We keep getting asked by schools and college robotics clubs for a base that can drive forwards, slide sideways and turn on the spot, so I want us to do a small four-wheel mecanum robot chassis as a kit. They add their own battery, motor driver, controller and whatever sits on top, and they want to bolt those on anywhere without drilling. It has to carry 10 kg, run from 12 V, do at least 1 m/s empty and climb a 1 in 10 ramp straight on with the full load. Each wheel has to report its travel to half a millimetre or better, and each drive should end in a plug socket. We don't supply the harness.

The kits live in trays that are 430 x 300 mm inside, so it has to drop into one with its wheels on. Keep it under 110 mm high and under 3 kg, because one student carries it. It runs indoors on dry floors, but it will cross cable covers, so leave 15 mm clear underneath. Students will take it apart, so wheels and drives must come off with ordinary hand tools.

Plan on 3,000 kits a year. This is a cheap product and cost matters a lot. We're a teaching-kit maker. At that volume we can pay for moulds and dies, but they have to be plain two-part tools with no slides, and assembly is done by hand with a small bench press.

The designer's answer:

**What the load and the tray ask for**

I allow 2.4 kg for the chassis, so with 10 kg on top it weighs 12.4 × 9.81 = 122 N, or 30 N a wheel. There is no suspension at this price. On an uneven floor two diagonal wheels can carry nearly everything, so 60 N a wheel is my worst case.

A 1 in 10 ramp takes 12 N. With another 6 N for rolling drag, each wheel has to push 4.5 N.

Wheel size is boxed in from both sides. The drives hang below the frame and reach 27 mm under the axle. An 80 mm wheel would leave 40 − 27 = 13 mm of clearance, which is too little, and a 120 mm wheel breaks the height limit. I take 97 mm, which leaves 21.5 mm under the motor brackets. The ramp then needs 4.5 × 0.0485 = 0.22 N m at each wheel.

**A frame that takes bolts anywhere**

A pressed tray would be cheap, but its holes would be in the wrong place for somebody. T-slot profile takes a nut anywhere along it, so the frame is black anodised 6063-T6: two 20 x 20 rails, 250 long, between two 20 x 40 crossbeams, 150 long and laid flat.

The rails could stand at the beams' ends, 130 mm apart on centres, or near the middle, 40 mm apart. I choose the middle. The part of the frame's twist that bends the rails gets stiffer with the square of their spacing, so the wide frame would be about ten times stiffer there and would lift a wheel sooner. Plain bending doesn't decide it. 98 N at the middle of the 290 mm wheelbase makes 7.1 N m, and the rails' lips alone give about 390 mm³ each, so the stress is 9 MPa.

Die-cast A380 brackets join the corners, each with two M5 screws into T-nuts.

The two rails are only 60 mm wide overall. A wide battery or board would need a plate of its own that somebody would have to drill, and slots cut in it beforehand would miss somebody's holes, as the tray's would. So four slotted strips bolt across the rails at any spacing, two for a battery and two for boards. They are punched from flat bar of the same aluminium, 150 x 20 x 3, and their M5 screws are sunk flush. A pair takes M3 or M4 bolts up to 136 mm apart across the rails and 20 to 180 mm apart along them. With 10 kg on the ends of one pair, each end bends at 24.5 × 38 = 0.93 N m, or about 60 MPa at the sunk holes.

**Two drives under one beam**

Belts from motors on top would add pulleys and use up the bolting surface. I put each motor in line with its wheel instead, under the beam. From the gearbox face to the tip of the encoder shaft is 53.6 mm. The two faces are 146 mm apart, so 39 mm stays free in the middle for hands and plugs. Over the wheels the chassis is 267 mm wide.

The motor is a bought 520-size brushed one, 11,000 rpm at 12 V. At 30:1 the drive would be rated at only 0.18 N m, short of the ramp. At 75:1 it would run at 0.74 m/s. At 50:1 it turns at 220 rpm, which is 1.1 m/s, with 0.3 N m rated and 1.2 N m at stall.

Three equal stages would need a 37-tooth first wheel that reaches 21 mm from the motor's axis, in a cup 17 mm in radius inside. So there are four stages of module 0.5: 10:25, 12:31, 12:31 and 12:36. At stall the last teeth carry 1.2 / 0.009 = 133 N, about 180 MPa at the root over 5 mm of width with a form factor of 0.3.

The three compound gears are metal injection moulded in 42CrMo4 and hardened. No cutter could run out between a pinion and the wheel it stands on. They run in grease on two 3 mm hardened dowels. The output gear is sintered, and the motor pinion is hobbed from brass. Cup and base are zinc die castings, each with all its seats cut in one set-up, because the gear centres depend on them.

The output shaft sits 7 mm off the gearbox's centre. I mount it uppermost, which puts the frame 14 mm lower than the other way up.

The wheel hangs on this 6 mm C45 shaft with no outer bearing. As a roller passes, its contact wanders 14 mm either side of the wheel's middle. At 60 N the moment at the middle of the front bush is then 60 × 50.5 = 3.0 N m, or about 145 MPa. The front bush carries 60 × 72.5 / 22 = 200 N, or 3.3 MPa. At stall the rollers' side push adds 25 × 48.5 = 1.2 N m, which brings these to about 200 MPa and 4.2 MPa. The tail bush is pressed harder, 60 × 50.5 / 22 / 24 = 5.7 MPa, or 8 at stall. At 220 rpm that makes 5.7 × 0.046 = 0.26 MPa m/s, against about 1.8 for oiled bronze. C45 yields at 340 MPa or more, but the bending reverses every turn. Fatigue at the collar's sharp corner and the flat's end has still to be worked out, and may call for radii there or a stronger steel. An outboard bearing would cost a bracket at every wheel.

The motor bracket is 2 mm S355, stamped and bent. At 60 N its bend sees up to 115 MPa, or about 180 with that side push. All four drives stand the same way up, so one bracket serves all four corners.

**Nine rollers without a slide in the tool**

Each wheel has nine rollers at 45 degrees. A one-piece hub would need nine skewed pin holes, and so slides. I split it at the middle plane: two identical ABS halves close face to face over the pins, and every seat is open at the joint. Five tapping screws draw both halves to a grey wheel centre.

A roller is a nylon core with TPU moulded over it, turning on two acetal bushes and a 3 mm stainless pin. The nylon grows about 0.3 mm in room air, so end play is 0.7 mm when new and 0.4 mm later.

A brass coupling drives the hub with a 12 mm hexagon. Its spigot reaches through both halves, so the M4 end screw tightens on metal and doesn't crush plastic.

**One hand on each diagonal**

Wheels that stand diagonally across from each other have the same hand. With one hand on each side, whoever builds the kit would only have to sort wheels by side. But turning on the spot would need rim speeds of +34 : −34 : +256 : −256, going round from front left, so the common mecanum formula wouldn't fit. The front drives would also take 256 / (256 + 34) = 88 % of the sideways drag. At rated torque that would allow 14 N sideways, against 25 N straight ahead. On the diagonals all four wheels have an arm of 256 mm and share the drag equally, so it is 25 N both ways.

The price is that there is a wrong way round, which leaves every wheel a turning arm of only 34 mm. So the two wheels of one hand get a dot of white paint on their inner faces, and so do the motor brackets behind them. Seen from above, the rollers on top of the four wheels must make an X.

**Encoder and plug**

A magnet disc with 11 pole pairs sits on the motor's rear shaft, with two Hall latches at its rim. That gives 11 × 4 × 50 = 2,200 counts a wheel turn, or 0.14 mm. A disc on the wheel shaft would give 44 counts, or 7 mm.

The board is soldered to the motor tabs and carries a six-way, 2 mm socket. All four drives are the same unit turned half round, so the left sockets face forwards and the right ones backwards.

The socket is the weak spot. It bears 2 A steadily, and the motor draws 5 A at stall. A resettable fuse on the board holds 1.5 A, just above the 1.4 A of rated torque, and should cut a stall off within 3 s. It holds less when warm, so I must check its size at the board's temperature behind the motor. The buyer's driver must limit at 5 A.

**Putting it together**

Pinion and magnet are pressed on while the other end of the motor's shaft can still be backed. The base goes on the motor, then gears, output shaft and housing, and three M2 screws close it. The frame is built and squared on its own, before any drive goes in. The strips' nuts slide into the rails before the beams shut them in. The motor brackets go on before the motors, which cover their screws. One screw in each foot is an M3 x 6, because a T-nut lies above it. Then come drives, couplings and wheels, and the strips last.

For service, one M4 screw frees a wheel. The coupling screw and four M3 face screws free the drive.

**Against the brief**

- Tray, 430 x 300: met, 387 x 267.
- Height under 110: met, 97.
- 15 mm underneath: met, 21.5. Climbing a cable cover with the full load is to be tested.
- Under 3 kg: 2.4 kg is an estimate with the strips, to be weighed.
- 10 kg payload, centred on the frame: met for the rails and strips in bending, 60 MPa at most against about 170 for 6063-T6, and for the motor brackets, 180 against 355. The shafts' fatigue is open. The frame's twist and its corner joints on two diagonal wheels, the hub's lugs and roller wear are to be tested.
- 1 m/s empty: 1.1 at the motor's free speed. Drag in the gears and bushes takes some of that margin, so it is to be tested.
- Ramp: met by calculation with all four wheels pushing, 0.22 of 0.3 N m. The drive's ratings are to be confirmed on a bench.
- Forwards, sideways and turning: all three work, with the common mecanum formula. Sideways with full load is to be tested. On a very grippy floor, one hand on each side would put about 0.4 N m on the front drives, over their rating and enough to trip the boards' fuses in a long run. On the diagonals I expect 0.4 × 0.5 / 0.88 = 0.23 N m at every drive, under the 0.3 it is rated at.
- Travel to 0.5 mm: met while a wheel keeps turning one way, 0.14. Missed when it reverses: the gears' backlash and the 0.1 mm of play on the hexagon hide about 2 mm at the tread. Curing that takes an encoder on the wheel itself, with at least 305 / 0.5 = 610 counts a turn. Is half a millimetre through a reversal worth four of those to you?
- 12 V and a plug on each drive: met up to the socket's 2 A. The 5 A at stall stays open until the contacts' heating is tested; if they get too hot, the board needs a bigger socket.
- Bolting without drilling: met along every slot on top with drop-in nuts, which aren't in the model yet, and on the strips for things wider than the rails, with holes up to 136 mm apart. The strips and their screws and nuts add 0.11 kg and some cost.
- Hand tools: met, with 3 and 2.5 mm hex keys and a cross-head screwdriver.
- Assembly by hand with a small bench press: not shown. The force to press the output gear onto its knurl has to be worked out and compared with your press.
- No slides: met for every mould and casting.
- Cost: kept down by shared parts, but not costed. Parts and tools need pricing at 3,000 kits a year.

There is no brake. On a ramp, shorting the motors slows its roll but can't be relied on to hold it. So two rubber wedges for the lower wheels come with every kit. Whether it also runs back when the power fails on a climb has to be tested, so the kit's instructions keep everybody off the ramp below it. The gearboxes aren't watertight, which suits dry floors only.

The model below has no encoders on the wheels themselves, and the wedges, the paint dots and the encoder boards' Hall latches and fuses aren't drawn in it. I won't release it before every sum, price and test named above and the encoder question are settled.

design.py (build123d, millimetres) builds the pieces and their assembly, and ends with product, the parts list, where each made piece names the folder of its shop programs. Its other words: bodies: what moves as one, the first standing still; joins: how the copies of a body hold; joints: a tree, each at 0 in the pose drawn; couples: gears, screws, belts and cables; rolls: how it runs on the floor; cables: drawn only; order: each copy with the way it comes from, and how far; show: about six seconds of the product at work; along: threaded on before the wire is fixed; carries: the load of its use; yearly: how many are made in a year; spec: the ratings, loads, sizes and flows of such a product; drives: what moves each axis; tools: tool points with their payload. Part 1 of 2:

FILE: design.py
"""Mecanum chassis: an I-frame of T-slot profile on four encoder gearmotors."""

from functools import cache
from math import acos, atan2, cos, degrees, pi, radians, sin, sqrt, tan

from build123d import *


# ---- Frame: 20-series profile with slot 6
CELL = 20
RAIL_LENGTH, RAIL_GAP = 250, 20
BEAM_LENGTH = 150
SLOT_WIDTH, SLOT_DEPTH, SLOT_ROOM = 6.2, 6.1, 11.5  # a slot-6 drop-in nut turns under the lips
UNDER_SLOT_ROOM = 10  # a beam's two lower slots take sliding nuts only, and leave its corners thick enough to tap
LIP, LIP_CHAMFER, WEB = 1.8, 0.4, 1.5
PROFILE_CORNER, CORE_HOLE, CORE_SQUARE = 1.5, 5, 7.8
T_NUT_LENGTH, T_NUT_WIDTH, T_NUT_THICK, T_NUT_NOSE = 10, 9.5, 3.5, 1.5
KEY_WIDTH = 5.8  # what stands in a slot's mouth

# ---- Slotted strips, which lie across the rails and carry what is wider than they are
STRIP_LENGTH, STRIP_WIDTH, STRIP_THICK, STRIP_CORNER = 150, 20, 3, 3
STRIP_SLOT_WIDTH, STRIP_SLOTS = 4.5, ((-51, 34), (0, 10), (51, 34))  # for M4; each slot's middle, and how far a bolt slides in it
STRIPS_AT = (-35, 35, -85, 85)  # along the rails, in the order in which their nuts go in

# ---- Corner bracket
LEG_LENGTH, LEG_THICK, GUSSET_REACH, GUSSET_GAP = 28, 3.5, 23.5, 14
CORNER_SCREW_AT, M5_CLEAR = 18, 5.5
TAB_FROM, TAB_LENGTH, TAB_HEIGHT = 4, 4, 1.2
OUTER_DRAFT, INNER_DRAFT = 1.2, 2.6
TOE_CHAMFER, POCKET_RADIUS = 0.4, 0.8  # a land for the gate and a casting radius

# ---- Motor bracket. All of a drive has z along the axle, 0 on the gearbox face, and x upward
SHEET, BEND_RADIUS = 2, 2
BRACKET_WIDTH, BRACKET_DROP, FOOT_LENGTH, FOOT_CORNER = 40, 28, 40, 3
FOOT_HOLES_AT, FOOT_HOLE_SPAN = (7, 31), 34  # from the beam's end; across the beam
BOSS_SLOT, M3_CLEAR = 12.4, 3.4

# ---- Gearbox. Its face is the usual 37 mm one: six M3 on a 31 circle, a 12 boss 7 off centre
GEARBOX_D, GEARBOX_LENGTH, FACE_WALL, CUP_WALL = 37.2, 24, 3, 1.1
CUP_DRAFT, ROOM_DRAFT, BOSS_DRAFT, CUP_RADIUS = 0.6, 1.3, 3, 0.4
FACE_CIRCLE, FACE_HOLES, FACE_SCREWS = 31, range(30, 360, 60), (30, 150, 210, 330)
OFFSET, BOSS_D, BOSS_LENGTH = 7, 12, 6.5
TIE_CIRCLE, TIE_ANGLES, TIE_SINK = 30, (50, 170, 290), 1.9
TIE_HEAD_ROOM, M2_CLEAR = 4.3, 2.3
BASE_THICK, BASE_LIP, REGISTER_D, MOTOR_CORE_D = 3, 1.6, 35.6, 6.4
TIE_POST_D, TIE_POST_HEIGHT, PIN_POST_D, TAIL_POST_D, TAIL_POST_HEIGHT = 3.8, 3, 4.8, 7.6, 2.5
MOTOR_SCREW_SPAN, MOTOR_SCREW_ANGLES = 17, (58, 238)
BUSH_OD, BUSH_LENGTH, BUSH_FLANGE_D, BUSH_FLANGE, SPOT_FACE_D = 9, 10, 12, 1, 12.5
TAIL_BUSH_OD, TAIL_BUSH_LENGTH, TAIL_FLANGE_D = 5.5, 6, 7

# ---- Gear train, 50.05 : 1
MODULE, PRESSURE_ANGLE, SHIFT, BACKLASH = 0.5, 20, 0.4, 0.04
MOTOR_TEETH, PINION_TEETH, OUTPUT_TEETH = 10, 12, 36
WHEEL_TEETH = {"First": 25, "Second": 31, "Third": 31}
WHEEL_WIDTH = {"First": 2.2, "Second": 2.8, "Third": 3.2}
PINION_WIDTH = {"First": 4.1, "Second": 4.1, "Third": 6.2}
MOTOR_PINION_WIDTH, OUTPUT_WIDTH = 4, 5
GEAR_PIN_D, PIN_PRESS, LONG_PIN, SHORT_PIN, SHORT_PIN_BEARING = 3, 0.02, 22, 18, 245
SHIM_BORE, SHIM_OD, SHIM = 3.1, 5, 0.3
LEVEL_GAP, END_GAP, END_PLAY = 0.9, 0.5, 0.3  # wheel to wheel; to the casting; all that a gear or the shaft floats

# ---- Output shaft: a 6 mm D-shaft, 5.4 across the flat
SHAFT_D, SHAFT_OUT, FLAT_LENGTH, FLAT_ACROSS = 6, 15.5, 12, 5.4
SEAT_D, KNURL_PRESS, WAIST_D, JOURNAL_D = 6, 0.05, 5.8, 4
THRUST_D, THRUST_THICK = 8, 1
RUNNING_PLAY, PRESS, LEAD_IN = 0.03, 0.03, 0.3
REAMER_STOCK, REAMER_ROOM = 0.2, 0.5  # a blind reamed hole ends in a short step of its drill's size

# ---- Motor, size 520
MOTOR_D, CAN_LENGTH, CAN_WALL, END_CAP_LENGTH = 33, 18.5, 1, 3.2
MOTOR_BOSS_D, MOTOR_BOSS, MOTOR_SHAFT_D, MOTOR_BUSH_D = 7, 1.5, 2, 5
NOTCH_WIDTH, NOTCH_DEPTH, SLIT_WIDTH, SLIT_DEPTH, SLIT_ANGLE = 4, 1.5, 1.2, 3, 48
FIELD_BORE, FIELD_LENGTH, FIELD_ARC = 24, 12, 125
ARMATURE_D, STACK_FROM, STACK_LENGTH, POLE_WIDTH = 23.2, 5.5, 7, 3.5
COMMUTATOR_D, COMMUTATOR_FROM, COMMUTATOR_LENGTH = 6, 15, 3
TAB_SPAN, TAB_WIDTH, TAB_THICK, TAB_OUT = 24, 1.8, 0.4, 6

# ---- Encoder
BOARD_THICK, BOARD_STANDOFF, BOARD_HOLE, TAB_HOLE = 1.6, 0.3, 6, 2.1
MAGNET_D, MAGNET_THICK, MAGNET_GAP, REAR_SHAFT_OUT = 16, 3, 1.5, 1.5
MAGNET_HUB_D, MAGNET_KEY, MAGNET_PRESS = 5, 1, 0.04
SOCKET_WAYS, SOCKET_PITCH, SOCKET_AT, SOCKET_HOLE = 6, 2, 9.8, 0.75  # JST S6B-PH-K
SENSOR_CIRCLE, SENSOR_ANGLES = 19.4, (315, 225)
SOCKET_WIDTH, SOCKET_HEIGHT, SOCKET_FRONT, SOCKET_BACK = 13.9, 4.8, 6.25, 1.35

# ---- Coupling
COUPLING_D, COUPLING_LENGTH, COUPLING_GAP, COUPLING_SCREW_AT = 11.8, 20.5, 1.5, 4.5
COUPLING_BORE_DEPTH, END_THREAD, END_DRILL = 14.5, 13, 15.5
HEX_AF, HEX_LENGTH, COUPLING_PLAY = 12, 5.5, 0.1  # the usual 12 mm wheel hexagon
WHEEL_WASHER = (4.3, 10, 1)

# ---- Wheel: z along the axle, 0 in the middle plane, the first roller on +x
WHEEL_D, WHEEL_THICK, TRACK = 97, 45, 222
ROLLERS, ROLLER_ANGLE, ROLLER_CIRCLE = 9, 45, 78
TREAD_LENGTH, TREAD_END_D, TREAD_EDGE, SEAM = 39, 14.2, 0.7, 0.02
CORE_D, CORE_LENGTH = 11.5, 41.5
CORE_SWELL = 0.3  # the nylon core grows so much longer in room air, and the lugs leave room for it
CORE_BORE, CORE_SEAT = 6.5, 5
COLLAR_D, COLLAR, FLANGE_THICK, BUSH_PRESS = 9.5, 0.3, 1.2, 0.1
THRUST_RING_D, THRUST_RING = 5.2, 0.2  # all of a roller that rubs on its lug
PIN_D, PIN_LENGTH, PIN_POINT, PIN_PLAY, ROLLER_PLAY = 3, 52, 0.9, 0.2, 0.2
SEAT_GRIP, SEAT_FLARE, SEAT_END_PLAY = 0.06, 8, 0.05
LUG_THICK, EAR_RADIUS, EAR_EDGE = 4.2, 4.4, 0.8
EAR_ARC, EAR_SIDES = (-30, 63), (8, 9)
FLANK_GAP, FLANK_SLOPE, FLANK_THICK, KEEL_RADIUS = 13.7, 37, 3, 2.5
RIM_APOTHEM, STAR_THICK = 39.5, 2
DISH_D, DISH_DEPTH = 59, 3
DRUM_WALL, HUB_WEB, WEB_RADIUS, DRAFT = 2, 2.5, 1, 0.7
PEG_D, PEG_CIRCLE, PEG_ANGLES = 3, 42, (36, -108)
CENTRE_D, CENTRE_DEPTH, CENTRE_RIM, CENTRE_DISH, CENTRE_PLAY = 52, 10, 2.8, 1.5, 0.2
SPOKES, FORK_AT, FORK_SPREAD, STEM_WIDTH, FORK_WIDTH = 5, 12, 17, 3.4, 1.9
STEM_GROOVE, WINDOW_CORNER = 0.8, 0.8
NAVE_D, WHEEL_BORE = 12, 8
HUB_BOSS_D, HEX_FLOOR_THICK, HUB_SCREW_CIRCLE = 18, 3, 27
HUB_SLEEVE_D, HUB_CORE_D = 11.4, 14.4
SCREW_BOSS_D, SCREW_BOSS_HEIGHT, SCREW_PILOT, SCREW_PILOT_DEPTH = 6, 10.5, 2.4, 9

# ---- The four corners: side (-1 left), end (-1 front), and the wheel's angle as it stands
CORNERS = {
    "front left": (-1, -1, 168),
    "front right": (1, -1, 38),
    "rear right": (1, 1, 32),
    "rear left": (-1, 1, 167),
}


def polar(radius, angle):
    return Vector(radius * cos(radians(angle)), radius * sin(radians(angle)))


def slope(angle):
    return tan(radians(angle))


def centre_distance(teeth, mate):
    return MODULE * (teeth + mate) / 2


# ---- Sizes that follow
AXLE_HEIGHT, AXLE_Y = WHEEL_D / 2, RAIL_LENGTH / 2 + CELL
FRAME_Z = AXLE_HEIGHT - OFFSET + BRACKET_DROP + CELL / 2
FACE_X = BEAM_LENGTH / 2 - SHEET
BEAM_HOLES = [(side * (BEAM_LENGTH / 2 - at), way * FOOT_HOLE_SPAN / 2)
              for side in (-1, 1) for at in FOOT_HOLES_AT for way in (-1, 1)]
FOOT_HOLES = [(way * FOOT_HOLE_SPAN / 2, SHEET - at) for at in FOOT_HOLES_AT for way in (-1, 1)]
LEG_HOLES = [Rot(Y=-45 * leg) * Pos(X=leg * CORNER_SCREW_AT) for leg in (1, -1)]
FACE_POINTS = [polar(FACE_CIRCLE / 2, angle) for angle in FACE_HOLES]
TIE_POINTS = [polar(TIE_CIRCLE / 2, angle) for angle in TIE_ANGLES]
MOTOR_SCREW_POINTS = [polar(MOTOR_SCREW_SPAN / 2, angle) for angle in MOTOR_SCREW_ANGLES]

OUTPUT_AT = Vector(OFFSET, 0)
FIRST_STAGE = centre_distance(MOTOR_TEETH, WHEEL_TEETH["First"])
LAST_STAGE = centre_distance(PINION_TEETH, OUTPUT_TEETH)
LONG_PIN_AT = polar(FIRST_STAGE, degrees(acos((FIRST_STAGE**2 + OFFSET**2 - LAST_STAGE**2) / (2 * FIRST_STAGE * OFFSET))))
SHORT_PIN_AT = LONG_PIN_AT + polar(centre_distance(PINION_TEETH, WHEEL_TEETH["Second"]), SHORT_PIN_BEARING)
GEAR_AT = {"First": LONG_PIN_AT, "Second": SHORT_PIN_AT, "Third": LONG_PIN_AT}
GEAR_LENGTH = {gear: WHEEL_WIDTH[gear] + PINION_WIDTH[gear] for gear in GEAR_AT}
BASE_TOP = BASE_THICK - GEARBOX_LENGTH
GEAR_Z = {"First": BASE_TOP + END_GAP}
GEAR_Z["Second"] = GEAR_Z["First"] + WHEEL_WIDTH["First"] + LEVEL_GAP
GEAR_Z["Third"] = GEAR_Z["First"] + GEAR_LENGTH["First"] + END_PLAY / 2 + SHIM
# The housing's two posts: where each stands, its end, and the depth to which its pin's socket is reamed
HOUSING_POSTS = [(GEAR_AT[gear], GEAR_Z[gear] + GEAR_LENGTH[gear] + play, pin - GEARBOX_LENGTH + END_GAP)
                 for gear, pin, play in (("Third", LONG_PIN, END_PLAY / 2), ("Second", SHORT_PIN, END_PLAY))]
MOTOR_PINION_Z = GEAR_Z["First"] + WHEEL_WIDTH["First"] + END_PLAY - MOTOR_PINION_WIDTH
BUSH_SEAT_Z, TAIL_SEAT_Z = BOSS_LENGTH - BUSH_LENGTH + BUSH_FLANGE, BASE_TOP + TAIL_POST_HEIGHT
BASE_POSTS = [(LONG_PIN_AT, GEAR_Z["First"], PIN_POST_D), (SHORT_PIN_AT, GEAR_Z["Second"], PIN_POST_D), (OUTPUT_AT, TAIL_SEAT_Z, TAIL_POST_D)]
THRUST_Z, WAIST_Z = BUSH_SEAT_Z - BUSH_FLANGE - END_PLAY / 2, TAIL_SEAT_Z + BUSH_FLANGE + END_PLAY / 2
SHOULDER_Z = THRUST_Z - THRUST_THICK
SHAFT_END, SHAFT_TAIL = BOSS_LENGTH + SHAFT_OUT, END_GAP - GEARBOX_LENGTH

CAN_END = -GEARBOX_LENGTH - CAN_LENGTH
BOARD_Z = CAN_END - END_CAP_LENGTH - BOARD_STANDOFF
MAGNET_Z = BOARD_Z - BOARD_THICK - MAGNET_GAP
SOCKET_PINS = [((way - (SOCKET_WAYS - 1) / 2) * SOCKET_PITCH, SOCKET_AT) for way in range(SOCKET_WAYS)]

COUPLING_Z, WHEEL_Z = BOSS_LENGTH + COUPLING_GAP, TRACK / 2 - FACE_X
HEX_FLOOR = WHEEL_Z - COUPLING_Z - COUPLING_LENGTH
HUB_BOSS_TOP, SPIGOT_END = HEX_FLOOR + HEX_LENGTH, COUPLING_LENGTH + 2 * HEX_FLOOR
HUB_FACE = WHEEL_THICK / 2
CENTRE_FACE = HUB_FACE - DISH_DEPTH + 0.5
LUG_AT = (CORE_LENGTH + CORE_SWELL) / 2 + COLLAR + FLANGE_THICK + THRUST_RING + ROLLER_PLAY
ROLLER_PLANE = Plane((ROLLER_CIRCLE / 2, 0, 0), (1, 0, 0), (0, sin(radians(ROLLER_ANGLE)), cos(radians(ROLLER_ANGLE))))
UP = (Align.CENTER, Align.CENTER, Align.MIN)
DOWN = (Align.CENTER, Align.CENTER, Align.MAX)


# ================================================================ Frame

def slot_outline(inside):
    """One T-slot, so wide inside, opening toward +y from a cell about the origin."""
    face, mouth, room = CELL / 2, SLOT_WIDTH / 2, inside / 2
    web = WEB / sqrt(2)
    half = [(mouth + LIP_CHAMFER, face), (mouth, face - LIP_CHAMFER), (mouth, face - LIP), (room, face - LIP),
            (room, room + web), (face - SLOT_DEPTH - web, face - SLOT_DEPTH)]
    return half[::-1] + [(-x, y) for x, y in half]


def profile_section(cells):
    """The section of a profile one or two cells wide."""
    middles = [(cell - (cells - 1) / 2) * CELL for cell in range(cells)]
    slots = [Location((x, 0)) for x in middles] + [Location((middles[0], 0), 90), Location((middles[-1], 0), -90)]
    with BuildSketch() as section:
        RectangleRounded(cells * CELL, CELL, PROFILE_CORNER)
        with Locations(*slots):
            Polygon(*slot_outline(SLOT_ROOM), align=None, mode=Mode.SUBTRACT)
        with Locations(*[(x, 0) for x in middles]):
            Polygon(*slot_outline(UNDER_SLOT_ROOM if cells == 2 else SLOT_ROOM), rotation=180, align=None, mode=Mode.SUBTRACT)
            Circle(CORE_HOLE / 2, mode=Mode.SUBTRACT)
        if cells == 2:
            web = WEB / sqrt(2)
            waist, neck = (CELL - CORE_SQUARE) / 2, (CELL - SLOT_ROOM) / 2 - WEB
            quarter = [(waist, CORE_SQUARE / 2 - web), (neck, CELL / 2 - neck - web), (neck, CELL / 2 - LIP)]
            half = quarter + [(-x, y) for x, y in quarter[::-1]]
            Polygon(*half, *[(-x, -y) for x, y in half], align=None, mode=Mode.SUBTRACT)
    return section.sketch


def make_rail():
    with BuildPart() as rail:
        extrude(Plane.XZ * profile_section(1), RAIL_LENGTH / 2, both=True)
    return rail.part


def make_crossbeam():
    with BuildPart() as beam:
        extrude(Plane.YZ * profile_section(2), BEAM_LENGTH / 2, both=True)
        # M3 for the motor brackets, through the floor into the side slots
        with BuildSketch(Plane.XY.offset(-CELL / 2)):
            with Locations(*BEAM_HOLES):
                Circle(3 / 2)
        extrude(amount=CELL / 2, mode=Mode.SUBTRACT)
    return beam.part


def make_slotted_strip():
    """It lies on z = 0. Its screws are sunk, so that a board or battery lies flat on it."""
    with BuildPart() as strip:
        with BuildSketch():
            RectangleRounded(STRIP_LENGTH, STRIP_WIDTH, STRIP_CORNER)
            for middle, slide in STRIP_SLOTS:
                with Locations((middle, 0)):
                    SlotCenterToCenter(slide, STRIP_SLOT_WIDTH, mode=Mode.SUBTRACT)
        extrude(amount=STRIP_THICK)
        with Locations(*[(side * (RAIL_GAP + CELL) / 2, 0, STRIP_THICK) for side in (-1, 1)]):
            CounterSinkHole(M5_CLEAR / 2, 11.2 / 2, STRIP_THICK, 90)  # ISO 10642, M5
    return strip.part


def on_leg(along, off, side=1):
    """A point of the corner bracket's section: along a leg from the corner, and off its back."""
    return side * (along - off) / sqrt(2), (along + off) / sqrt(2)


def corner_casting():
    """It lies as it is cast: the corner at the origin, the legs rising at 45 degrees to each side."""
    top = on_leg(LEG_LENGTH, LEG_THICK)[1]
    floor = on_leg(LEG_THICK, LEG_THICK)[1]
    outline = [(LEG_LENGTH - TOE_CHAMFER, 0), (LEG_LENGTH, TOE_CHAMFER), (LEG_LENGTH, LEG_THICK), (GUSSET_REACH, LEG_THICK)]
    with BuildPart() as pocket:
        with BuildSketch(Plane.YZ.offset(-LEG_LENGTH)):
            wide = GUSSET_GAP / 2 + (top - floor) * slope(INNER_DRAFT)
            Polygon((-GUSSET_GAP / 2, floor), (GUSSET_GAP / 2, floor), (wide, top), (-wide, top), align=None)
        extrude(amount=2 * LEG_LENGTH)
        with BuildSketch(Plane.XZ):
            Polygon((0, floor), on_leg(LEG_LENGTH, LEG_THICK), on_leg(LEG_LENGTH, LEG_THICK, -1), align=None)
        extrude(amount=CELL, both=True, mode=Mode.INTERSECT)
        fillet(pocket.edges() - pocket.edges().group_by(Axis.Z)[-1], POCKET_RADIUS)
    with BuildPart() as bracket:
        with BuildSketch(Plane.XZ):
            Polygon((0, 0), *[on_leg(*p) for p in outline], *[on_leg(*p, -1) for p in outline[::-1]], align=None)
        extrude(amount=CELL / 2, both=True)
        with BuildSketch(Plane.YZ):
            narrow = CELL / 2 - top * slope(OUTER_DRAFT)
            Polygon((-CELL / 2, 0), (CELL / 2, 0), (narrow, top), (-narrow, top), align=None)
        extrude(amount=LEG_LENGTH, both=True, mode=Mode.INTERSECT)
        add(pocket, mode=Mode.SUBTRACT)
        # Tabs that stand in the slots
        tab = [(TAB_FROM, 0), (TAB_FROM, -TAB_HEIGHT), (TAB_FROM + TAB_LENGTH / 2, -TAB_HEIGHT), (TAB_FROM + TAB_LENGTH, 0)]
        with BuildSketch(Plane.XZ):
            Polygon(*[on_leg(*p) for p in tab], align=None)
            mirror(about=Plane.YZ)
        extrude(amount=KEY_WIDTH / 2, both=True)
    return bracket.part


def make_corner_bracket():
    with BuildPart() as bracket:
        add(corner_casting())
        # Round holes, so that the washers bear all round
        with Locations(*LEG_HOLES):
            Cylinder(M5_CLEAR / 2, LEG_THICK, align=UP, mode=Mode.SUBTRACT)
    return bracket.part


def make_motor_bracket():
    half, inside = BRACKET_WIDTH / 2, BRACKET_DROP - SHEET
    toe = SHEET - FOOT_LENGTH
    with BuildPart() as bracket:
        with BuildSketch(Plane.XZ) as section:
            Polygon((-half, 0), (inside, 0), (inside, toe), (BRACKET_DROP, toe), (BRACKET_DROP, SHEET), (-half, SHEET), align=None)
            fillet(section.vertices().sort_by_distance((inside, 0))[0], BEND_RADIUS)
            fillet(section.vertices().sort_by_distance((BRACKET_DROP, SHEET))[0], BEND_RADIUS + SHEET)
        extrude(amount=half, both=True)
        fillet(bracket.edges().filter_by(Axis.X).group_by(Axis.Z)[0], FOOT_CORNER)
        with BuildSketch():
            Rectangle(half, BRACKET_WIDTH, align=(Align.MAX, Align.CENTER))
            Circle(half, mode=Mode.SUBTRACT)
            SlotCenterToCenter(2 * OFFSET, BOSS_SLOT)
            with Locations(*FACE_POINTS):
                Circle(M3_CLEAR / 2)
        extrude(amount=SHEET, mode=Mode.SUBTRACT)
        with BuildSketch(Plane.YZ.offset(inside)):
            with Locations(*FOOT_HOLES):
                Circle(M3_CLEAR / 2)
        extrude(amount=SHEET, mode=Mode.SUBTRACT)
    return bracket.part


# ================================================================ Gearbox

def gear_section(teeth, shift):
    """Involute teeth, the first on +x."""
    pitch = MODULE * teeth / 2
    base = pitch * cos(radians(PRESSURE_ANGLE))
    tip, root = pitch + MODULE * (1 + shift), pitch - MODULE * (1.25 - shift)
    thick = MODULE * (pi / 2 + 2 * shift * slope(PRESSURE_ANGLE)) - BACKLASH

    def involute(radius):
        pressure = acos(min(base / radius, 1))
        return tan(pressure) - pressure

    def flank(radius, tooth, side):
        half = thick / (2 * pitch) + involute(pitch) - involute(radius)
        return polar(radius, tooth * 360 / teeth + side * degrees(half))

    start = max(base, root)
    radii = (start, (2 * start + tip) / 3, tip)
    with BuildSketch() as section:
        with BuildLine():
            for tooth in range(teeth):
                for side in (-1, 1):
                    ThreePointArc(*[flank(radius, tooth, side) for radius in radii])
                    if root < base:
                        Line(flank(root, tooth, side), flank(base, tooth, side))
                Line(flank(tip, tooth, -1), flank(tip, tooth, 1))
                Line(flank(root, tooth, 1), flank(root, tooth + 1, -1))
        make_face()
    return section.sketch


def make_motor_pinion():
    with BuildPart() as pinion:
        extrude(gear_section(MOTOR_TEETH, SHIFT), MOTOR_PINION_WIDTH)
        Cylinder(MOTOR_SHAFT_D / 2, MOTOR_PINION_WIDTH, align=UP, mode=Mode.SUBTRACT)
    return pinion.part


def compound_gear(gear, bore=GEAR_PIN_D + RUNNING_PLAY):
    """Wheel and pinion in one. Its ground bore runs in grease straight on the hardened pin."""
    with BuildPart() as compound:
        extrude(gear_section(WHEEL_TEETH[gear], -SHIFT), WHEEL_WIDTH[gear])
        extrude(Pos(Z=WHEEL_WIDTH[gear]) * gear_section(PINION_TEETH, SHIFT), PINION_WIDTH[gear])
        Cylinder(bore / 2, GEAR_LENGTH[gear], align=UP, mode=Mode.SUBTRACT)
    return compound.part


def make_first_gear():
    return compound_gear("First")


def make_second_gear():
    return compound_gear("Second")


def make_third_gear():
    return compound_gear("Third")


def make_output_gear():
    """Only its teeth are hardened, so that the shaft's knurl bites into the bore."""
    with BuildPart() as gear:
        extrude(gear_section(OUTPUT_TEETH, -SHIFT), OUTPUT_WIDTH)
        with Locations((0, 0, OUTPUT_WIDTH)):
            CounterSinkHole(SEAT_D / 2, SEAT_D / 2 + LEAD_IN, OUTPUT_WIDTH, 90)
    return gear.part


def make_output_shaft():
    """It is shut in between its bushes' flanges: the collar takes the wheel's pull, the waist's shoulder the push.
    The gear is pressed up to the collar on a straight knurl, which is drawn plain."""
    shaft, seat, journal = (SHAFT_D - RUNNING_PLAY) / 2, (SEAT_D + KNURL_PRESS) / 2, (JOURNAL_D - RUNNING_PLAY) / 2
    seat_end = SHOULDER_Z - OUTPUT_WIDTH
    with BuildPart() as output:
        with BuildSketch(Plane.XZ):
            Polygon((0, SHAFT_TAIL), (journal - LEAD_IN, SHAFT_TAIL), (journal, SHAFT_TAIL + LEAD_IN), (journal, WAIST_Z),
                    (WAIST_D / 2, WAIST_Z), (WAIST_D / 2, seat_end - LEAD_IN), (seat, seat_end), (seat, SHOULDER_Z),
                    (THRUST_D / 2, SHOULDER_Z), (THRUST_D / 2, THRUST_Z), (shaft, THRUST_Z),
                    (shaft, SHAFT_END - LEAD_IN), (shaft - LEAD_IN, SHAFT_END), (0, SHAFT_END), align=None)
        revolve(axis=Axis.Z)
        # The flat for the coupling's screw
        with Locations((FLAT_ACROSS - shaft, 0, SHAFT_END)):
            Box(SHAFT_D, SHAFT_D, FLAT_LENGTH, align=(Align.MIN, Align.CENTER, Align.MAX), mode=Mode.SUBTRACT)
    return output.part


def housing_casting(stock=0):
    """The gearbox's cup before its seats and threads are cut, with so much stock on its rim and posts."""
    depth = GEARBOX_LENGTH - BASE_LIP
    outside, mouth = GEARBOX_D / 2, GEARBOX_D / 2 - CUP_WALL
    with BuildPart() as cup:
        with Locations((0, 0, -depth - stock)):
            Cone(outside + stock * slope(CUP_DRAFT), outside - depth * slope(CUP_DRAFT), depth + stock, align=UP)
            Cone(mouth + stock * slope(ROOM_DRAFT), mouth - (depth - FACE_WALL) * slope(ROOM_DRAFT), depth + stock - FACE_WALL,
                 align=UP, mode=Mode.SUBTRACT)
        with Locations(OUTPUT_AT):
            Cone(BOSS_D / 2, BOSS_D / 2 - BOSS_LENGTH * slope(OUTER_DRAFT), BOSS_LENGTH, align=UP)
        fillet(cup.edges(Select.LAST).group_by(Axis.Z)[0], LEAD_IN)
        chamfer(cup.edges().group_by(Axis.Z)[-1], CUP_RADIUS)
        # Posts that hold the pins' ends and keep the gears down
        for point, end, _ in HOUSING_POSTS:
            with Locations(point - (0, 0, FACE_WALL)):
                height = -FACE_WALL - end
                Cone(PIN_POST_D / 2 - stock * slope(BOSS_DRAFT), PIN_POST_D / 2 + height * slope(BOSS_DRAFT), height + stock, align=DOWN)
        fillet(cup.edges().filter_by_position(Axis.Z, -FACE_WALL - CUP_RADIUS, CUP_RADIUS - FACE_WALL), CUP_RADIUS)
        with Locations(*TIE_POINTS):
            CounterBoreHole(M2_CLEAR / 2, TIE_HEAD_ROOM / 2, TIE_SINK, FACE_WALL + 1)
    return cup.part


def make_gearbox_housing():
    """The bored register centres it on the base and the gear pins clock it; all its seats are cut in one set-up."""
    socket = (GEAR_PIN_D + RUNNING_PLAY) / 2
    with BuildPart() as housing:
        add(housing_casting())
        with Locations((0, 0, BASE_TOP + END_GAP)):
            Cylinder(REGISTER_D / 2, BASE_THICK, align=DOWN, mode=Mode.SUBTRACT)
        with Locations(OUTPUT_AT + (0, 0, BUSH_SEAT_Z)):
            Cylinder(SPOT_FACE_D / 2, BUSH_FLANGE, align=DOWN, mode=Mode.SUBTRACT)
            Cylinder(BUSH_OD / 2, BUSH_LENGTH, align=UP, mode=Mode.SUBTRACT)
            Cone(BUSH_OD / 2 + LEAD_IN, BUSH_OD / 2, LEAD_IN, align=UP, mode=Mode.SUBTRACT)
        for point, end, floor in HOUSING_POSTS:
            with Locations(point + (0, 0, end)):
                Cylinder(socket, floor - end, align=UP, mode=Mode.SUBTRACT)
                Cylinder((GEAR_PIN_D - REAMER_STOCK) / 2, floor - end + REAMER_ROOM, align=UP, mode=Mode.SUBTRACT)
                Cone(socket + LEAD_IN, socket, LEAD_IN, align=UP, mode=Mode.SUBTRACT)
        with Locations(*FACE_POINTS):
            Cylinder(3 / 2, FACE_WALL + 1, align=DOWN, mode=Mode.SUBTRACT)
    return housing.part


def base_casting(stock=0):
    """The plate between motor and gears before it is machined, with so much stock on its spigot, lip and posts."""
    posts = [(point, top + stock, diameter - 2 * stock * slope(BOSS_DRAFT)) for point, top, diameter in BASE_POSTS]
    posts += [(point, BASE_TOP + TIE_POST_HEIGHT, TIE_POST_D) for point in TIE_POINTS]
    with BuildPart() as base:
        with Locations((0, 0, -GEARBOX_LENGTH)):
            Cylinder(GEARBOX_D / 2, BASE_LIP + stock, align=UP)
            Cylinder((REGISTER_D - RUNNING_PLAY) / 2 + stock, BASE_THICK, align=UP)
        chamfer(base.edges().group_by(Axis.Z)[-1], LEAD_IN + stock)
        for point, top, diameter in posts:
            with Locations(point + (0, 0, BASE_TOP)):
                Cone(diameter / 2 + (top - BASE_TOP) * slope(BOSS_DRAFT), diameter / 2, top - BASE_TOP, align=UP)
        Hole(MOTOR_CORE_D / 2)
        with Locations((0, 0, BASE_TOP)), Locations(*MOTOR_SCREW_POINTS):
            CounterSinkHole(M3_CLEAR / 2, 6.72 / 2, BASE_THICK, 90)  # ISO 10642, M3
    return base.part


def make_gearbox_base():
    seats = (GEAR_PIN_D - PIN_PRESS, GEAR_PIN_D - PIN_PRESS, TAIL_BUSH_OD)
    with BuildPart() as base:
        add(base_casting())
        for (point, top, _), seat in zip(BASE_POSTS, seats):
            with Locations(point + (0, 0, top)):
                CounterSinkHole(seat / 2, seat / 2 + LEAD_IN, GEARBOX_LENGTH + top, 90)
        with Locations(*TIE_POINTS):
            Hole(2 / 2)
        Hole((MOTOR_BOSS_D + RUNNING_PLAY) / 2)
    return base.part


def flanged_bush(bore, outside, length, flange):
    """It seats on z = 0 and its body points up. It is pressed in on a sizing mandrel, which leaves the bore H7."""
    with BuildPart() as bush:
        Cylinder(flange / 2, BUSH_FLANGE, align=DOWN)
        Cylinder((outside + PRESS) / 2, length - BUSH_FLANGE, align=UP)
        Hole(bore / 2)
        ends = bush.edges().group_by(Axis.Z)
        chamfer(ends[-1] + ends[0].sort_by(SortBy.RADIUS)[:1], LEAD_IN)
    return bush.part


def make_output_bush():
    return flanged_bush(SHAFT_D, BUSH_OD, BUSH_LENGTH, BUSH_FLANGE_D)


def make_tail_bush():
    return flanged_bush(JOURNAL_D, TAIL_BUSH_OD, TAIL_BUSH_LENGTH, TAIL_FLANGE_D)


# ================================================================ Motor (bought) and encoder

def cap_keys():
    """Where the end cap keys into the can's rim."""
    with BuildPart() as keys:
        with Locations((0, 0, CAN_END)):
            with PolarLocations(MOTOR_D / 2, 2, 90):
                Box(3 * CAN_WALL, NOTCH_WIDTH, NOTCH_DEPTH, align=UP)
            for start in (90 - SLIT_ANGLE, 90 + SLIT_ANGLE):
                with PolarLocations(MOTOR_D / 2, 2, start):
                    Box(3 * CAN_WALL, SLIT_WIDTH, SLIT_DEPTH, align=UP)
    return keys.part


def make_motor_can():
    with BuildPart() as can:
        with Locations((0, 0, CAN_END)):
            Cylinder(MOTOR_D / 2, CAN_LENGTH, align=UP)
            fillet(can.edges().group_by(Axis.Z)[-1], CAN_WALL / 2)
            Cylinder(MOTOR_D / 2 - CAN_WALL, CAN_LENGTH - CAN_WALL, align=UP, mode=Mode.SUBTRACT)
        with Locations((0, 0, -GEARBOX_LENGTH)):
            Cylinder(MOTOR_BOSS_D / 2, MOTOR_BOSS, align=UP)
            Hole(MOTOR_BUSH_D / 2, 3)
            with Locations(*MOTOR_SCREW_POINTS):
                Cylinder(5 / 2, 3, align=DOWN)
                Hole(3 / 2, 3)
        add(cap_keys(), mode=Mode.SUBTRACT)
    return can.part


def make_motor_end_cap():
    with BuildPart() as cap:
        with Locations((0, 0, CAN_END)):
            Cylinder(MOTOR_D / 2, SLIT_DEPTH, align=UP)
            add(Pos(Z=-CAN_END) * cap_keys(), mode=Mode.INTERSECT)
            Cylinder(MOTOR_D / 2 - CAN_WALL, SLIT_DEPTH, align=UP)
            Cylinder(MOTOR_D / 2 - 2 * CAN_WALL, SLIT_DEPTH, align=UP, mode=Mode.SUBTRACT)
            Cylinder(MOTOR_D / 2, END_CAP_LENGTH, align=DOWN)
        # Room for the board's leads, and pads that it lies on
        with Locations((0, 0, CAN_END - END_CAP_LENGTH)):
            Cylinder(MOTOR_D / 2 - 1.5 * CAN_WALL, 2 * CAN_WALL, align=UP, mode=Mode.SUBTRACT)
        with Locations((0, 0, BOARD_Z)):
            Cylinder(MOTOR_BOSS_D / 2 + 0.5, CAN_END - BOARD_Z, align=UP)
            Hole(MOTOR_BUSH_D / 2)
            with PolarLocations(TAB_SPAN / 2, 2):
                Box(3, 5, CAN_END - BOARD_Z, align=UP)
                Box(TAB_THICK, TAB_WIDTH, CAN_END - BOARD_Z, align=UP, mode=Mode.SUBTRACT)
    return cap.part


def make_motor_bush():
    with BuildPart() as bush:
        Cylinder(MOTOR_BUSH_D / 2, MOTOR_BOSS + CAN_WALL, align=DOWN)
        Hole((MOTOR_SHAFT_D + RUNNING_PLAY) / 2)
    return bush.part


def make_motor_magnet():
    with BuildPart() as magnet:
        with BuildSketch(Plane.XZ.rotated((0, 0, -FIELD_ARC / 2))):
            with Locations((FIELD_BORE / 2, -GEARBOX_LENGTH - STACK_FROM - STACK_LENGTH / 2)):
                Rectangle((MOTOR_D - FIELD_BORE) / 2 - CAN_WALL, FIELD_LENGTH, align=(Align.MIN, Align.CENTER))
        revolve(axis=Axis.Z, revolution_arc=FIELD_ARC)
    return magnet.part


def make_motor_armature():
    with BuildPart() as armature:
        with BuildSketch(Plane.XY.offset(-GEARBOX_LENGTH - STACK_FROM)):
            Circle(ARMATURE_D / 2)
            Circle(ARMATURE_D / 2 - 1.5, mode=Mode.SUBTRACT)
            with PolarLocations(ARMATURE_D / 2, 3, 60):
                Rectangle(5, 2.5, mode=Mode.SUBTRACT)
            with PolarLocations(0, 3):
                Rectangle(ARMATURE_D / 2 - 1, POLE_WIDTH, align=(Align.MIN, Align.CENTER))
            Circle(COMMUTATOR_D / 2)
        extrude(amount=-STACK_LENGTH)
        rear_end = MAGNET_Z - MAGNET_THICK - REAR_SHAFT_OUT
        with Locations((0, 0, rear_end)):
            Cylinder(MOTOR_SHAFT_D / 2, MOTOR_PINION_Z + MOTOR_PINION_WIDTH - rear_end, align=UP)
        # The knurl that drives the pinion
        with Locations((0, 0, MOTOR_PINION_Z)):
            Cylinder((MOTOR_SHAFT_D + PRESS) / 2, MOTOR_PINION_WIDTH, align=UP)
        chamfer(armature.edges().group_by(Axis.Z)[-1] + armature.edges().group_by(Axis.Z)[0], LEAD_IN)
    return armature.part


def make_motor_winding():
    """Three coils, their leads and the commutator."""
    middle, build = -GEARBOX_LENGTH - STACK_FROM - STACK_LENGTH / 2, 1.8
    commutator = -GEARBOX_LENGTH - COMMUTATOR_FROM
    with BuildPart() as winding:
        for angle in (0, 120, 240):
            with BuildSketch(Plane.YZ.rotated((0, 0, angle)).offset(COMMUTATOR_D / 2 + 0.5)):
                with Locations((0, middle)):
                    RectangleRounded(POLE_WIDTH + 2 * build, STACK_LENGTH + 2 * build, build)
                    Rectangle(POLE_WIDTH, STACK_LENGTH, mode=Mode.SUBTRACT)
            extrude(amount=5.5)
        with Locations((0, 0, commutator)):
            with PolarLocations(COMMUTATOR_D / 2, 3):
                Box(4, 1, 2)
            Cylinder(COMMUTATOR_D / 2, COMMUTATOR_LENGTH, align=DOWN)
            Hole(MOTOR_SHAFT_D / 2)
    return winding.part


def make_motor_brush():
    """A brush on its leaf, and the terminal tab that carries it out through the end cap."""
    middle = -GEARBOX_LENGTH - COMMUTATOR_FROM - COMMUTATOR_LENGTH + 1
    with BuildPart() as brush:
        with Locations((TAB_SPAN / 2, 0, middle + 0.75)):
            Box(TAB_THICK, TAB_WIDTH, middle + 0.75 - BOARD_Z + TAB_OUT, align=DOWN)
        with BuildSketch(Plane.XY.offset(middle)):
            with Locations((COMMUTATOR_D / 2, 0)):
                Rectangle(3, 2, align=(Align.MIN, Align.CENTER))
                Rectangle((TAB_SPAN - COMMUTATOR_D) / 2, TAB_THICK, align=(Align.MIN, Align.CENTER))
        extrude(amount=0.75, both=True)
    return brush.part


def make_encoder_board():
    with BuildPart() as board:
        with BuildSketch():
            Circle(MOTOR_D / 2)
            Circle(BOARD_HOLE / 2, mode=Mode.SUBTRACT)
            with PolarLocations(TAB_SPAN / 2, 2):
                Circle(TAB_HOLE / 2, mode=Mode.SUBTRACT)
            with Locations(*SOCKET_PINS):
                Circle(SOCKET_HOLE / 2, mode=Mode.SUBTRACT)
        extrude(amount=BOARD_THICK)
    return board.part


def make_socket():
    """Side entry, opening toward +y; it stands on the board's top face."""
    wall, pin = 0.5, 0.5
    back = (Align.CENTER, Align.MIN, Align.MIN)
    with BuildPart() as socket:
        with Locations((0, SOCKET_AT - SOCKET_BACK, 0)):
            Box(SOCKET_WIDTH, SOCKET_FRONT + SOCKET_BACK, SOCKET_HEIGHT, align=back)
            Box(SOCKET_WIDTH - 3 * wall, SOCKET_BACK + pin / 2, SOCKET_HEIGHT, align=back, mode=Mode.SUBTRACT)
        with Locations((0, SOCKET_AT + 2 * wall, wall)):
            Box(SOCKET_WIDTH - 2 * wall, SOCKET_FRONT, SOCKET_HEIGHT - 2 * wall, align=back, mode=Mode.SUBTRACT)
        # The keyway that lets the plug in one way up only
        with Locations((0, SOCKET_AT + SOCKET_FRONT / 2, wall)):
            Box(SOCKET_WIDTH - 5, SOCKET_FRONT, SOCKET_HEIGHT, align=back, mode=Mode.SUBTRACT)
        with Locations(*[(x, y, 3) for x, y in SOCKET_PINS]):
            Box(pin, pin, 3 + BOARD_THICK + 1.5, align=DOWN)
            Box(pin, SOCKET_FRONT - 1, pin, align=(Align.CENTER, Align.MIN, Align.MAX))
    return socket.part


def make_magnet_hub():
    """The disc comes moulded round this nylon hub, which takes the stretch of the press fit; a square plate keys them together."""
    with BuildPart() as hub:
        with Locations((0, 0, -MAGNET_THICK / 2)):
            Box(MAGNET_HUB_D + MAGNET_KEY, MAGNET_HUB_D + MAGNET_KEY, MAGNET_KEY)
        with Locations((0, 0, MAGNET_GAP)):
            Cylinder(MAGNET_HUB_D / 2, MAGNET_GAP + MAGNET_THICK, align=DOWN)
            CounterSinkHole((MOTOR_SHAFT_D - MAGNET_PRESS) / 2, MOTOR_SHAFT_D / 2 + LEAD_IN, MAGNET_GAP + MAGNET_THICK, 90)
    return hub.part


def make_magnet_disc():
    with BuildPart() as disc:
        Cylinder(MAGNET_D / 2, MAGNET_THICK, align=DOWN)
        chamfer(disc.edges().filter_by(GeomType.CIRCLE), LEAD_IN)
        Hole(MAGNET_HUB_D / 2)
        with Locations((0, 0, -MAGNET_THICK / 2)):
            Box(MAGNET_HUB_D + MAGNET_KEY, MAGNET_HUB_D + MAGNET_KEY, MAGNET_KEY, mode=Mode.SUBTRACT)
    return disc.part


# ================================================================ Wheel

def make_coupling():
    """The hexagon drives the wheel. The spigot carries it, and reaches through both hub halves, so that the end screw tightens on metal."""
    corner, neck, spigot = HEX_AF / sqrt(3), COUPLING_LENGTH - HEX_LENGTH, (WHEEL_BORE - COUPLING_PLAY) / 2
    with BuildPart() as coupling:
        with BuildSketch():
            RegularPolygon(HEX_AF / 2, 6, major_radius=False)
        extrude(amount=SPIGOT_END)
        with BuildSketch(Plane.XZ):
            Polygon((0, 0), (COUPLING_D / 2 - LEAD_IN, 0), (COUPLING_D / 2, LEAD_IN), (COUPLING_D / 2, neck), (corner + 1, neck),
                    (corner + 1, COUPLING_LENGTH - (corner + 1 - COUPLING_D / 2) / 2), (COUPLING_D / 2, COUPLING_LENGTH),
                    (spigot, COUPLING_LENGTH), (spigot, SPIGOT_END - LEAD_IN), (spigot - LEAD_IN, SPIGOT_END), (0, SPIGOT_END), align=None)
        revolve(axis=Axis.Z, mode=Mode.INTERSECT)
        with Locations(Plane.XY.rotated((180, 0, 0))):
            CounterSinkHole(SHAFT_D / 2, SHAFT_D / 2 + LEAD_IN, COUPLING_BORE_DEPTH, 90)
            Hole((SHAFT_D - REAMER_STOCK) / 2, COUPLING_BORE_DEPTH + REAMER_ROOM)
        # M4 for the wheel screw
        with Locations((0, 0, SPIGOT_END)):
            CounterSinkHole(4 / 2, 4 / 2 + LEAD_IN, END_THREAD, 90)
            Hole(3.3 / 2, END_DRILL)
        with Locations(Location((0, 0, COUPLING_SCREW_AT), (0, 90, 0))):
            Cylinder(3 / 2, COUPLING_D, align=UP, mode=Mode.SUBTRACT)
    return coupling.part


def over_rollers():
    """All that the rollers leave free for the hub's rim: each has a flank on one side and a lug on the other."""
    roof = HUB_FACE - STAR_THICK
    lug_foot = LUG_AT / sin(radians(ROLLER_ANGLE))
    with BuildPart() as room:
        with BuildSketch(Plane.YZ.offset(ROLLER_CIRCLE / 5)):
            Polygon((-FLANK_GAP / slope(FLANK_SLOPE), 0), (lug_foot, 0), (lug_foot - roof / slope(ROLLER_ANGLE), roof),
                    ((roof - FLANK_GAP) / slope(FLANK_SLOPE), roof), align=None)
        extrude(amount=WHEEL_D / 2)
    with BuildPart() as rim:
        with BuildSketch():
            RegularPolygon(WHEEL_D / 2, ROLLERS, major_radius=False)
            RegularPolygon(CENTRE_D / 2 - DRUM_WALL, ROLLERS, major_radius=False, mode=Mode.SUBTRACT)
        extrude(amount=HUB_FACE)
        with PolarLocations(0, ROLLERS):
            add(room, mode=Mode.SUBTRACT)
        keels = rim.edges().filter_by(lambda edge: edge.length > WHEEL_D / 5).sort_by(lambda edge: edge.center().Z)[:ROLLERS]
        fillet(keels, KEEL_RADIUS)
    return rim.part


def valley():
    """The hollow in the hub's face between the back of a lug and the next roller's flank."""
    flank = Plane((0, 0, FLANK_GAP), (1, 0, 0), (0, -sin(radians(FLANK_SLOPE)), cos(radians(FLANK_SLOPE))))
    with BuildPart() as hollow:
        with Locations(ROLLER_PLANE.offset(LUG_AT + LUG_THICK)):
            Box(WHEEL_D * 0.6, WHEEL_D / 2, HUB_FACE, align=UP)
        split(bisect_by=Plane(Rot(Z=360 / ROLLERS) * flank.offset(FLANK_THICK).location))
    return hollow.part


def ear():
    """The rounded top of a lug, round the pin."""
    rise, fall = (polar(EAR_RADIUS, angle) for angle in EAR_ARC)
    shoulder = rise + polar(EAR_SIDES[0], EAR_ARC[0] - 90)
    heel = fall + polar(EAR_SIDES[1], EAR_ARC[1] + 90)
    root = -2 * EAR_RADIUS
    with BuildPart() as lug:
        with BuildSketch(ROLLER_PLANE.offset(LUG_AT - ROLLER_PLAY)):
            with BuildLine():
                CenterArc((0, 0), EAR_RADIUS, EAR_ARC[0], -EAR_ARC[0])
                CenterArc((0, 0), EAR_RADIUS, 0, EAR_ARC[1])
                Polyline(fall, heel, (root, heel.Y), (root, shoulder.Y), shoulder, rise)
            make_face()
        extrude(amount=LUG_THICK + ROLLER_PLAY, dir=ROLLER_PLANE.z_dir)
        fillet(lug.faces().sort_by(Axis((0, 0, 0), ROLLER_PLANE.z_dir))[-1].edges().sort_by(Axis.X)[-3:], EAR_EDGE)
    return lug.part


def pin_seat():
    """A seat for the pin's end. Its half-round grips the pin, so that a roller stands in one hub half by itself.
    Toward the other half its sides flare as a lead-in. The cone of the pin's point lies in the corner of a wall along the axle and a flat roof."""
    radius, end = (PIN_D - SEAT_GRIP) / 2, PIN_LENGTH / 2 + SEAT_END_PLAY
    depth, rise, point = end - LUG_AT + PIN_D, 2 * EAR_RADIUS, PIN_D / 2 - PIN_POINT
    flare = polar(radius, -SEAT_FLARE)
    wall = Plane(ROLLER_PLANE.from_local_coords((0, point, end)), z_dir=(0, -1, 0))
    roof = Plane(ROLLER_PLANE.from_local_coords((0, -point, end)), z_dir=(0, 0, -1))
    with BuildPart() as seat:
        with BuildSketch(ROLLER_PLANE.offset(end)):
            with BuildLine():
                ThreePointArc(flare, (0, -radius), (-flare.X, flare.Y))
                wide = flare.X + rise * slope(SEAT_FLARE)
                Polyline(flare, (wide, flare.Y + rise), (-wide, flare.Y + rise), (-flare.X, flare.Y))
            make_face()
        extrude(amount=depth, dir=-ROLLER_PLANE.z_dir)
        split(bisect_by=wall)
        split(bisect_by=roof)
    return seat.part


@cache
def make_left_hub():
    """Half a hub. Two of them, face to face, shut the nine pins in."""
    bore = (CENTRE_D + CENTRE_PLAY) / 2
    wall_top = HUB_FACE - STAR_THICK / 2
    with BuildPart() as hub:
        with BuildSketch():
            RegularPolygon(RIM_APOTHEM, ROLLERS, major_radius=False, rotation=180 / ROLLERS)
        extrude(amount=HUB_FACE, taper=DRAFT)
        with PolarLocations(0, ROLLERS):
            add(ear())
        add(over_rollers(), mode=Mode.INTERSECT)
        Cone(bore + DRUM_WALL, bore + DRUM_WALL + wall_top * slope(DRAFT), wall_top, align=UP)
        with PolarLocations(0, ROLLERS):
            add(valley(), mode=Mode.SUBTRACT)
            add(pin_seat(), mode=Mode.SUBTRACT)
        with BuildSketch(Plane.XZ):
            lip = HUB_FACE - DISH_DEPTH
            Polygon((0, HUB_WEB), (bore, HUB_WEB), (bore + (lip - HUB_WEB) * slope(DRAFT), lip), (DISH_D / 2, HUB_FACE), (0, HUB_FACE), align=None)
        revolve(axis=Axis.Z, mode=Mode.SUBTRACT)
        # The boss takes the coupling's hexagon in the inner half and the wheel screw's head in the outer one
        Cone(HUB_BOSS_D / 2, HUB_BOSS_D / 2 - HUB_BOSS_TOP * slope(DRAFT), HUB_BOSS_TOP, align=UP)
        fillet(hub.edges().filter_by_position(Axis.Z, HUB_WEB, HUB_WEB).filter_by(GeomType.CIRCLE).filter_by(lambda edge: edge.is_closed), WEB_RADIUS)
        # It is cored round a sleeve, which sits on the coupling's spigot
        cored = HEX_FLOOR - HEX_FLOOR_THICK
        Cone(HUB_CORE_D / 2, HUB_CORE_D / 2 - cored * slope(DRAFT), cored, align=UP, mode=Mode.SUBTRACT)
        Cone(HUB_SLEEVE_D / 2, HUB_SLEEVE_D / 2 + cored * slope(DRAFT), cored, align=UP)
        Cone(WHEEL_BORE / 2 + HEX_FLOOR * slope(DRAFT), WHEEL_BORE / 2, HEX_FLOOR, align=UP, mode=Mode.SUBTRACT)
        with BuildSketch(Plane.XY.offset(HEX_FLOOR)):
            RegularPolygon((HEX_AF + COUPLING_PLAY) / 2, 6, major_radius=False)
        extrude(amount=HEX_LENGTH, taper=-DRAFT, mode=Mode.SUBTRACT)
        chamfer(hub.edges(Select.LAST).filter_by(GeomType.CIRCLE, reverse=True).group_by(Axis.Z)[-1], LEAD_IN)
        # Screw holes and pegs in the web
        with BuildSketch():
            with PolarLocations(HUB_SCREW_CIRCLE / 2, SPOKES):
                Circle(M3_CLEAR / 2)
            with Locations(*[polar(PEG_CIRCLE / 2, -angle) for angle in PEG_ANGLES]):
                Circle((PEG_D + CENTRE_PLAY) / 2)
        extrude(amount=HUB_WEB, mode=Mode.SUBTRACT)
        with Locations(*[polar(PEG_CIRCLE / 2, angle) for angle in PEG_ANGLES]):
            Cylinder(PEG_D / 2, HUB_WEB - LEAD_IN, align=DOWN)
        chamfer(hub.edges().group_by(Axis.Z)[0], LEAD_IN)
    return hub.part


def make_right_hub():
    with BuildPart() as hub:
        add(mirror(make_left_hub(), Plane.XZ, mode=Mode.PRIVATE))
    return hub.part

def spoke_windows():
    """The ten openings between five forked spokes."""
    inside = CENTRE_D / 2 - CENTRE_RIM
    fork = polar(inside, FORK_SPREAD) - Vector(FORK_AT, 0)
    bearing = degrees(atan2(fork.Y, fork.X))
    from_root = (Align.MIN, Align.CENTER)
    with BuildSketch() as windows:
        Circle(inside)
        Circle(NAVE_D / 2, mode=Mode.SUBTRACT)
        with PolarLocations(0, SPOKES):
            Rectangle(FORK_AT + FORK_WIDTH, STEM_WIDTH, align=from_root, mode=Mode.SUBTRACT)
            with Locations(Location((FORK_AT, 0), bearing), Location((FORK_AT, 0), -bearing)):
                Rectangle(inside, FORK_WIDTH, align=from_root, mode=Mode.SUBTRACT)
    with BuildSketch() as rounded:
        for window in windows.faces():
            add(Face(window.outer_wire().offset_2d(-WINDOW_CORNER).offset_2d(WINDOW_CORNER)))
    return rounded.sketch


def boss_recess():
    """The room in the back of the wheel centre for the hub's boss."""
    back, radius = CENTRE_FACE - CENTRE_DEPTH, HUB_BOSS_D / 2 + CENTRE_PLAY
    depth = HUB_BOSS_TOP + CENTRE_PLAY - back
    with BuildPart() as recess:
        with Locations((0, 0, back)):
            Cone(radius + depth * slope(DRAFT), radius, depth, align=UP)
    return recess.part


def make_wheel_centre():
    rim, back, nave_top = CENTRE_D / 2, CENTRE_FACE - CENTRE_DEPTH, CENTRE_FACE - CENTRE_DISH
    with BuildPart() as centre:
        with BuildSketch(Plane.XZ):
            top = rim - CENTRE_DEPTH * slope(DRAFT)
            Polygon((WHEEL_BORE / 2, back), (rim, back), (top, CENTRE_FACE - LEAD_IN), (top - LEAD_IN, CENTRE_FACE), (rim - CENTRE_RIM - 0.5, CENTRE_FACE),
                    (NAVE_D / 2 - 0.5, nave_top), (WHEEL_BORE / 2 + CENTRE_DEPTH * slope(DRAFT), nave_top), align=None)
        revolve(axis=Axis.Z)
        add(boss_recess(), mode=Mode.SUBTRACT)
        extrude(Pos(Z=CENTRE_FACE) * spoke_windows(), CENTRE_DEPTH, dir=(0, 0, -1), taper=DRAFT, mode=Mode.SUBTRACT)
        with Locations((0, 0, nave_top - STEM_GROOVE / 2)):
            with PolarLocations((NAVE_D / 2 + FORK_AT) / 2, SPOKES):
                Box(FORK_AT - NAVE_D / 2, STEM_GROOVE, CENTRE_DISH + STEM_GROOVE, align=UP, mode=Mode.SUBTRACT)
        # Legs under the forks take the hub screws
        leg, head = back - HUB_WEB, HUB_WEB + SCREW_BOSS_HEIGHT - back
        with Locations((0, 0, back)), PolarLocations(HUB_SCREW_CIRCLE / 2, SPOKES):
            Cone(SCREW_BOSS_D / 2 - leg * slope(DRAFT), SCREW_BOSS_D / 2, leg, align=DOWN)
            Cone(SCREW_BOSS_D / 2, SCREW_BOSS_D / 2 - head * slope(DRAFT), head, align=UP)
        with Locations((0, 0, HUB_WEB)), PolarLocations(HUB_SCREW_CIRCLE / 2, SPOKES):
            Cone(SCREW_PILOT / 2, SCREW_PILOT / 2 - SCREW_PILOT_DEPTH * slope(DRAFT), SCREW_PILOT_DEPTH, align=UP, mode=Mode.SUBTRACT)
    return centre.part


def core_radius(along):
    """The core is drafted from its middle to each end."""
    return CORE_D / 2 + (CORE_LENGTH / 2 - along) * slope(DRAFT)


def make_roller_core():
    end, bore = CORE_LENGTH / 2, CORE_BORE / 2
    with BuildPart() as core:
        with BuildSketch(Plane.XZ):
            Polygon((bore - (end - CORE_SEAT) * slope(DRAFT), 0), (core_radius(0), 0), (core_radius(end), end),
                    (bore + LEAD_IN, end), (bore, end - LEAD_IN), (bore, end - CORE_SEAT), align=None)
            mirror(about=Plane.XZ)
        revolve(axis=Axis.Z)
    return core.part


def make_roller_tread():
    """Its barrel follows the wheel's circle; the mould's seam runs round the middle."""
    end, belly = TREAD_LENGTH / 2, (WHEEL_D - ROLLER_CIRCLE) / 2 - SEAM
    fall = belly - TREAD_END_D / 2
    with BuildPart() as tread:
        with BuildSketch(Plane.XZ) as section:
            with BuildLine():
                ThreePointArc((belly, 3 * SEAM), (belly - fall / 4, end / 2), (belly - fall, end))
                Polyline((belly - fall, end), (core_radius(end), end), (core_radius(0), 0), (belly + SEAM, 0), (belly, 3 * SEAM))
            make_face()
            fillet(section.vertices().group_by(Axis.Y)[-1].sort_by(Axis.X)[-1], TREAD_EDGE)
            mirror(about=Plane.XZ)
        revolve(axis=Axis.Z)
    return tread.part


def make_roller_bush():
    """It seats on z = 0 and its spigot points down; the lug keeps it in its core."""
    spigot, bore, flange = (CORE_BORE + BUSH_PRESS) / 2, (PIN_D + PIN_PLAY) / 2, COLLAR + FLANGE_THICK
    length, top = CORE_SEAT - LEAD_IN, flange + THRUST_RING
    with BuildPart() as bush:
        with BuildSketch(Plane.XZ):
            Polygon((bore, -length), (spigot - LEAD_IN, -length), (spigot, LEAD_IN - length), (spigot, 0),
                    (COLLAR_D / 2, 0), (COLLAR_D / 2, COLLAR), (CORE_D / 2, COLLAR), (CORE_D / 2, flange),
                    (THRUST_RING_D / 2 + THRUST_RING, flange), (THRUST_RING_D / 2, top), (bore + LEAD_IN, top), (bore, top - LEAD_IN), align=None)
        revolve(axis=Axis.Z)
    return bush.part


def make_roller_pin():
    with BuildPart() as pin:
        Cylinder(PIN_D / 2, PIN_LENGTH)
        chamfer(pin.edges().filter_by(GeomType.CIRCLE), PIN_POINT)
    return pin.part


# ================================================================ Standard parts

def cap_screw(d, length):
    head, key = {3: (5.5, 2.5), 4: (7, 3), 5: (8.5, 4)}[d]
    with BuildPart() as screw:
        Cylinder(head / 2, d, align=UP)
        Cylinder(d / 2, length, align=DOWN)
        chamfer(screw.edges().group_by(Axis.Z)[0] + screw.edges().group_by(Axis.Z)[-1], d / 10)
        with BuildSketch(Plane.XY.offset(d)):
            RegularPolygon(key / 2, 6, major_radius=False)
        extrude(amount=-0.55 * d, mode=Mode.SUBTRACT)
    return screw.part


def pan_screw(d, length, head, point=0.3):
    height = 0.8 * d
    with BuildPart() as screw:
        Cylinder(head / 2, height, align=UP)
        fillet(screw.edges().group_by(Axis.Z)[-1], height / 2)
        Cylinder(d / 2, length, align=DOWN)
        chamfer(screw.edges().group_by(Axis.Z)[0], point)
        with Locations((0, 0, height)), PolarLocations(0, 2, 0, 180):
            Box(d, d / 4, height / 2, align=DOWN, mode=Mode.SUBTRACT)
    return screw.part


def countersunk_screw(d, length):
    head = 2.24 * d
    with BuildPart() as screw:
        Cone(d / 2, head / 2, (head - d) / 2, align=DOWN)
        Cylinder(d / 2, length, align=DOWN)
        with BuildSketch():
            RegularPolygon(d / 3, 6, major_radius=False)
        extrude(amount=-0.4 * d, mode=Mode.SUBTRACT)
    return screw.part


def washer(bore, outside, thick):
    with BuildPart() as ring:
        Cylinder(outside / 2, thick, align=UP)
        Hole(bore / 2)
    return ring.part


def dowel(d, length):
    with BuildPart() as pin:
        Cylinder(d / 2, length, align=UP)
        chamfer(pin.edges().filter_by(GeomType.CIRCLE), d / 10)
    return pin.part


def make_t_nut():
    """Its shoulders lie on z = 0, under the lips; it slides along x."""
    half = [(KEY_WIDTH / 2, T_NUT_NOSE), (KEY_WIDTH / 2, 0), (T_NUT_WIDTH / 2, 0), (T_NUT_WIDTH / 2, -T_NUT_THICK / 2),
            ((T_NUT_WIDTH - T_NUT_THICK) / 2, -T_NUT_THICK)]
    with BuildPart() as nut:
        with BuildSketch(Plane.YZ):
            Polygon(*half[::-1], *[(-y, z) for y, z in half], align=None)
        extrude(amount=T_NUT_LENGTH / 2, both=True)
        Hole(5 / 2)
    return nut.part


# ================================================================ Places

def drive_place(side, end):
    return Plane((side * FACE_X, end * AXLE_Y, AXLE_HEIGHT - OFFSET), (0, 0, 1), (side, 0, 0)).location
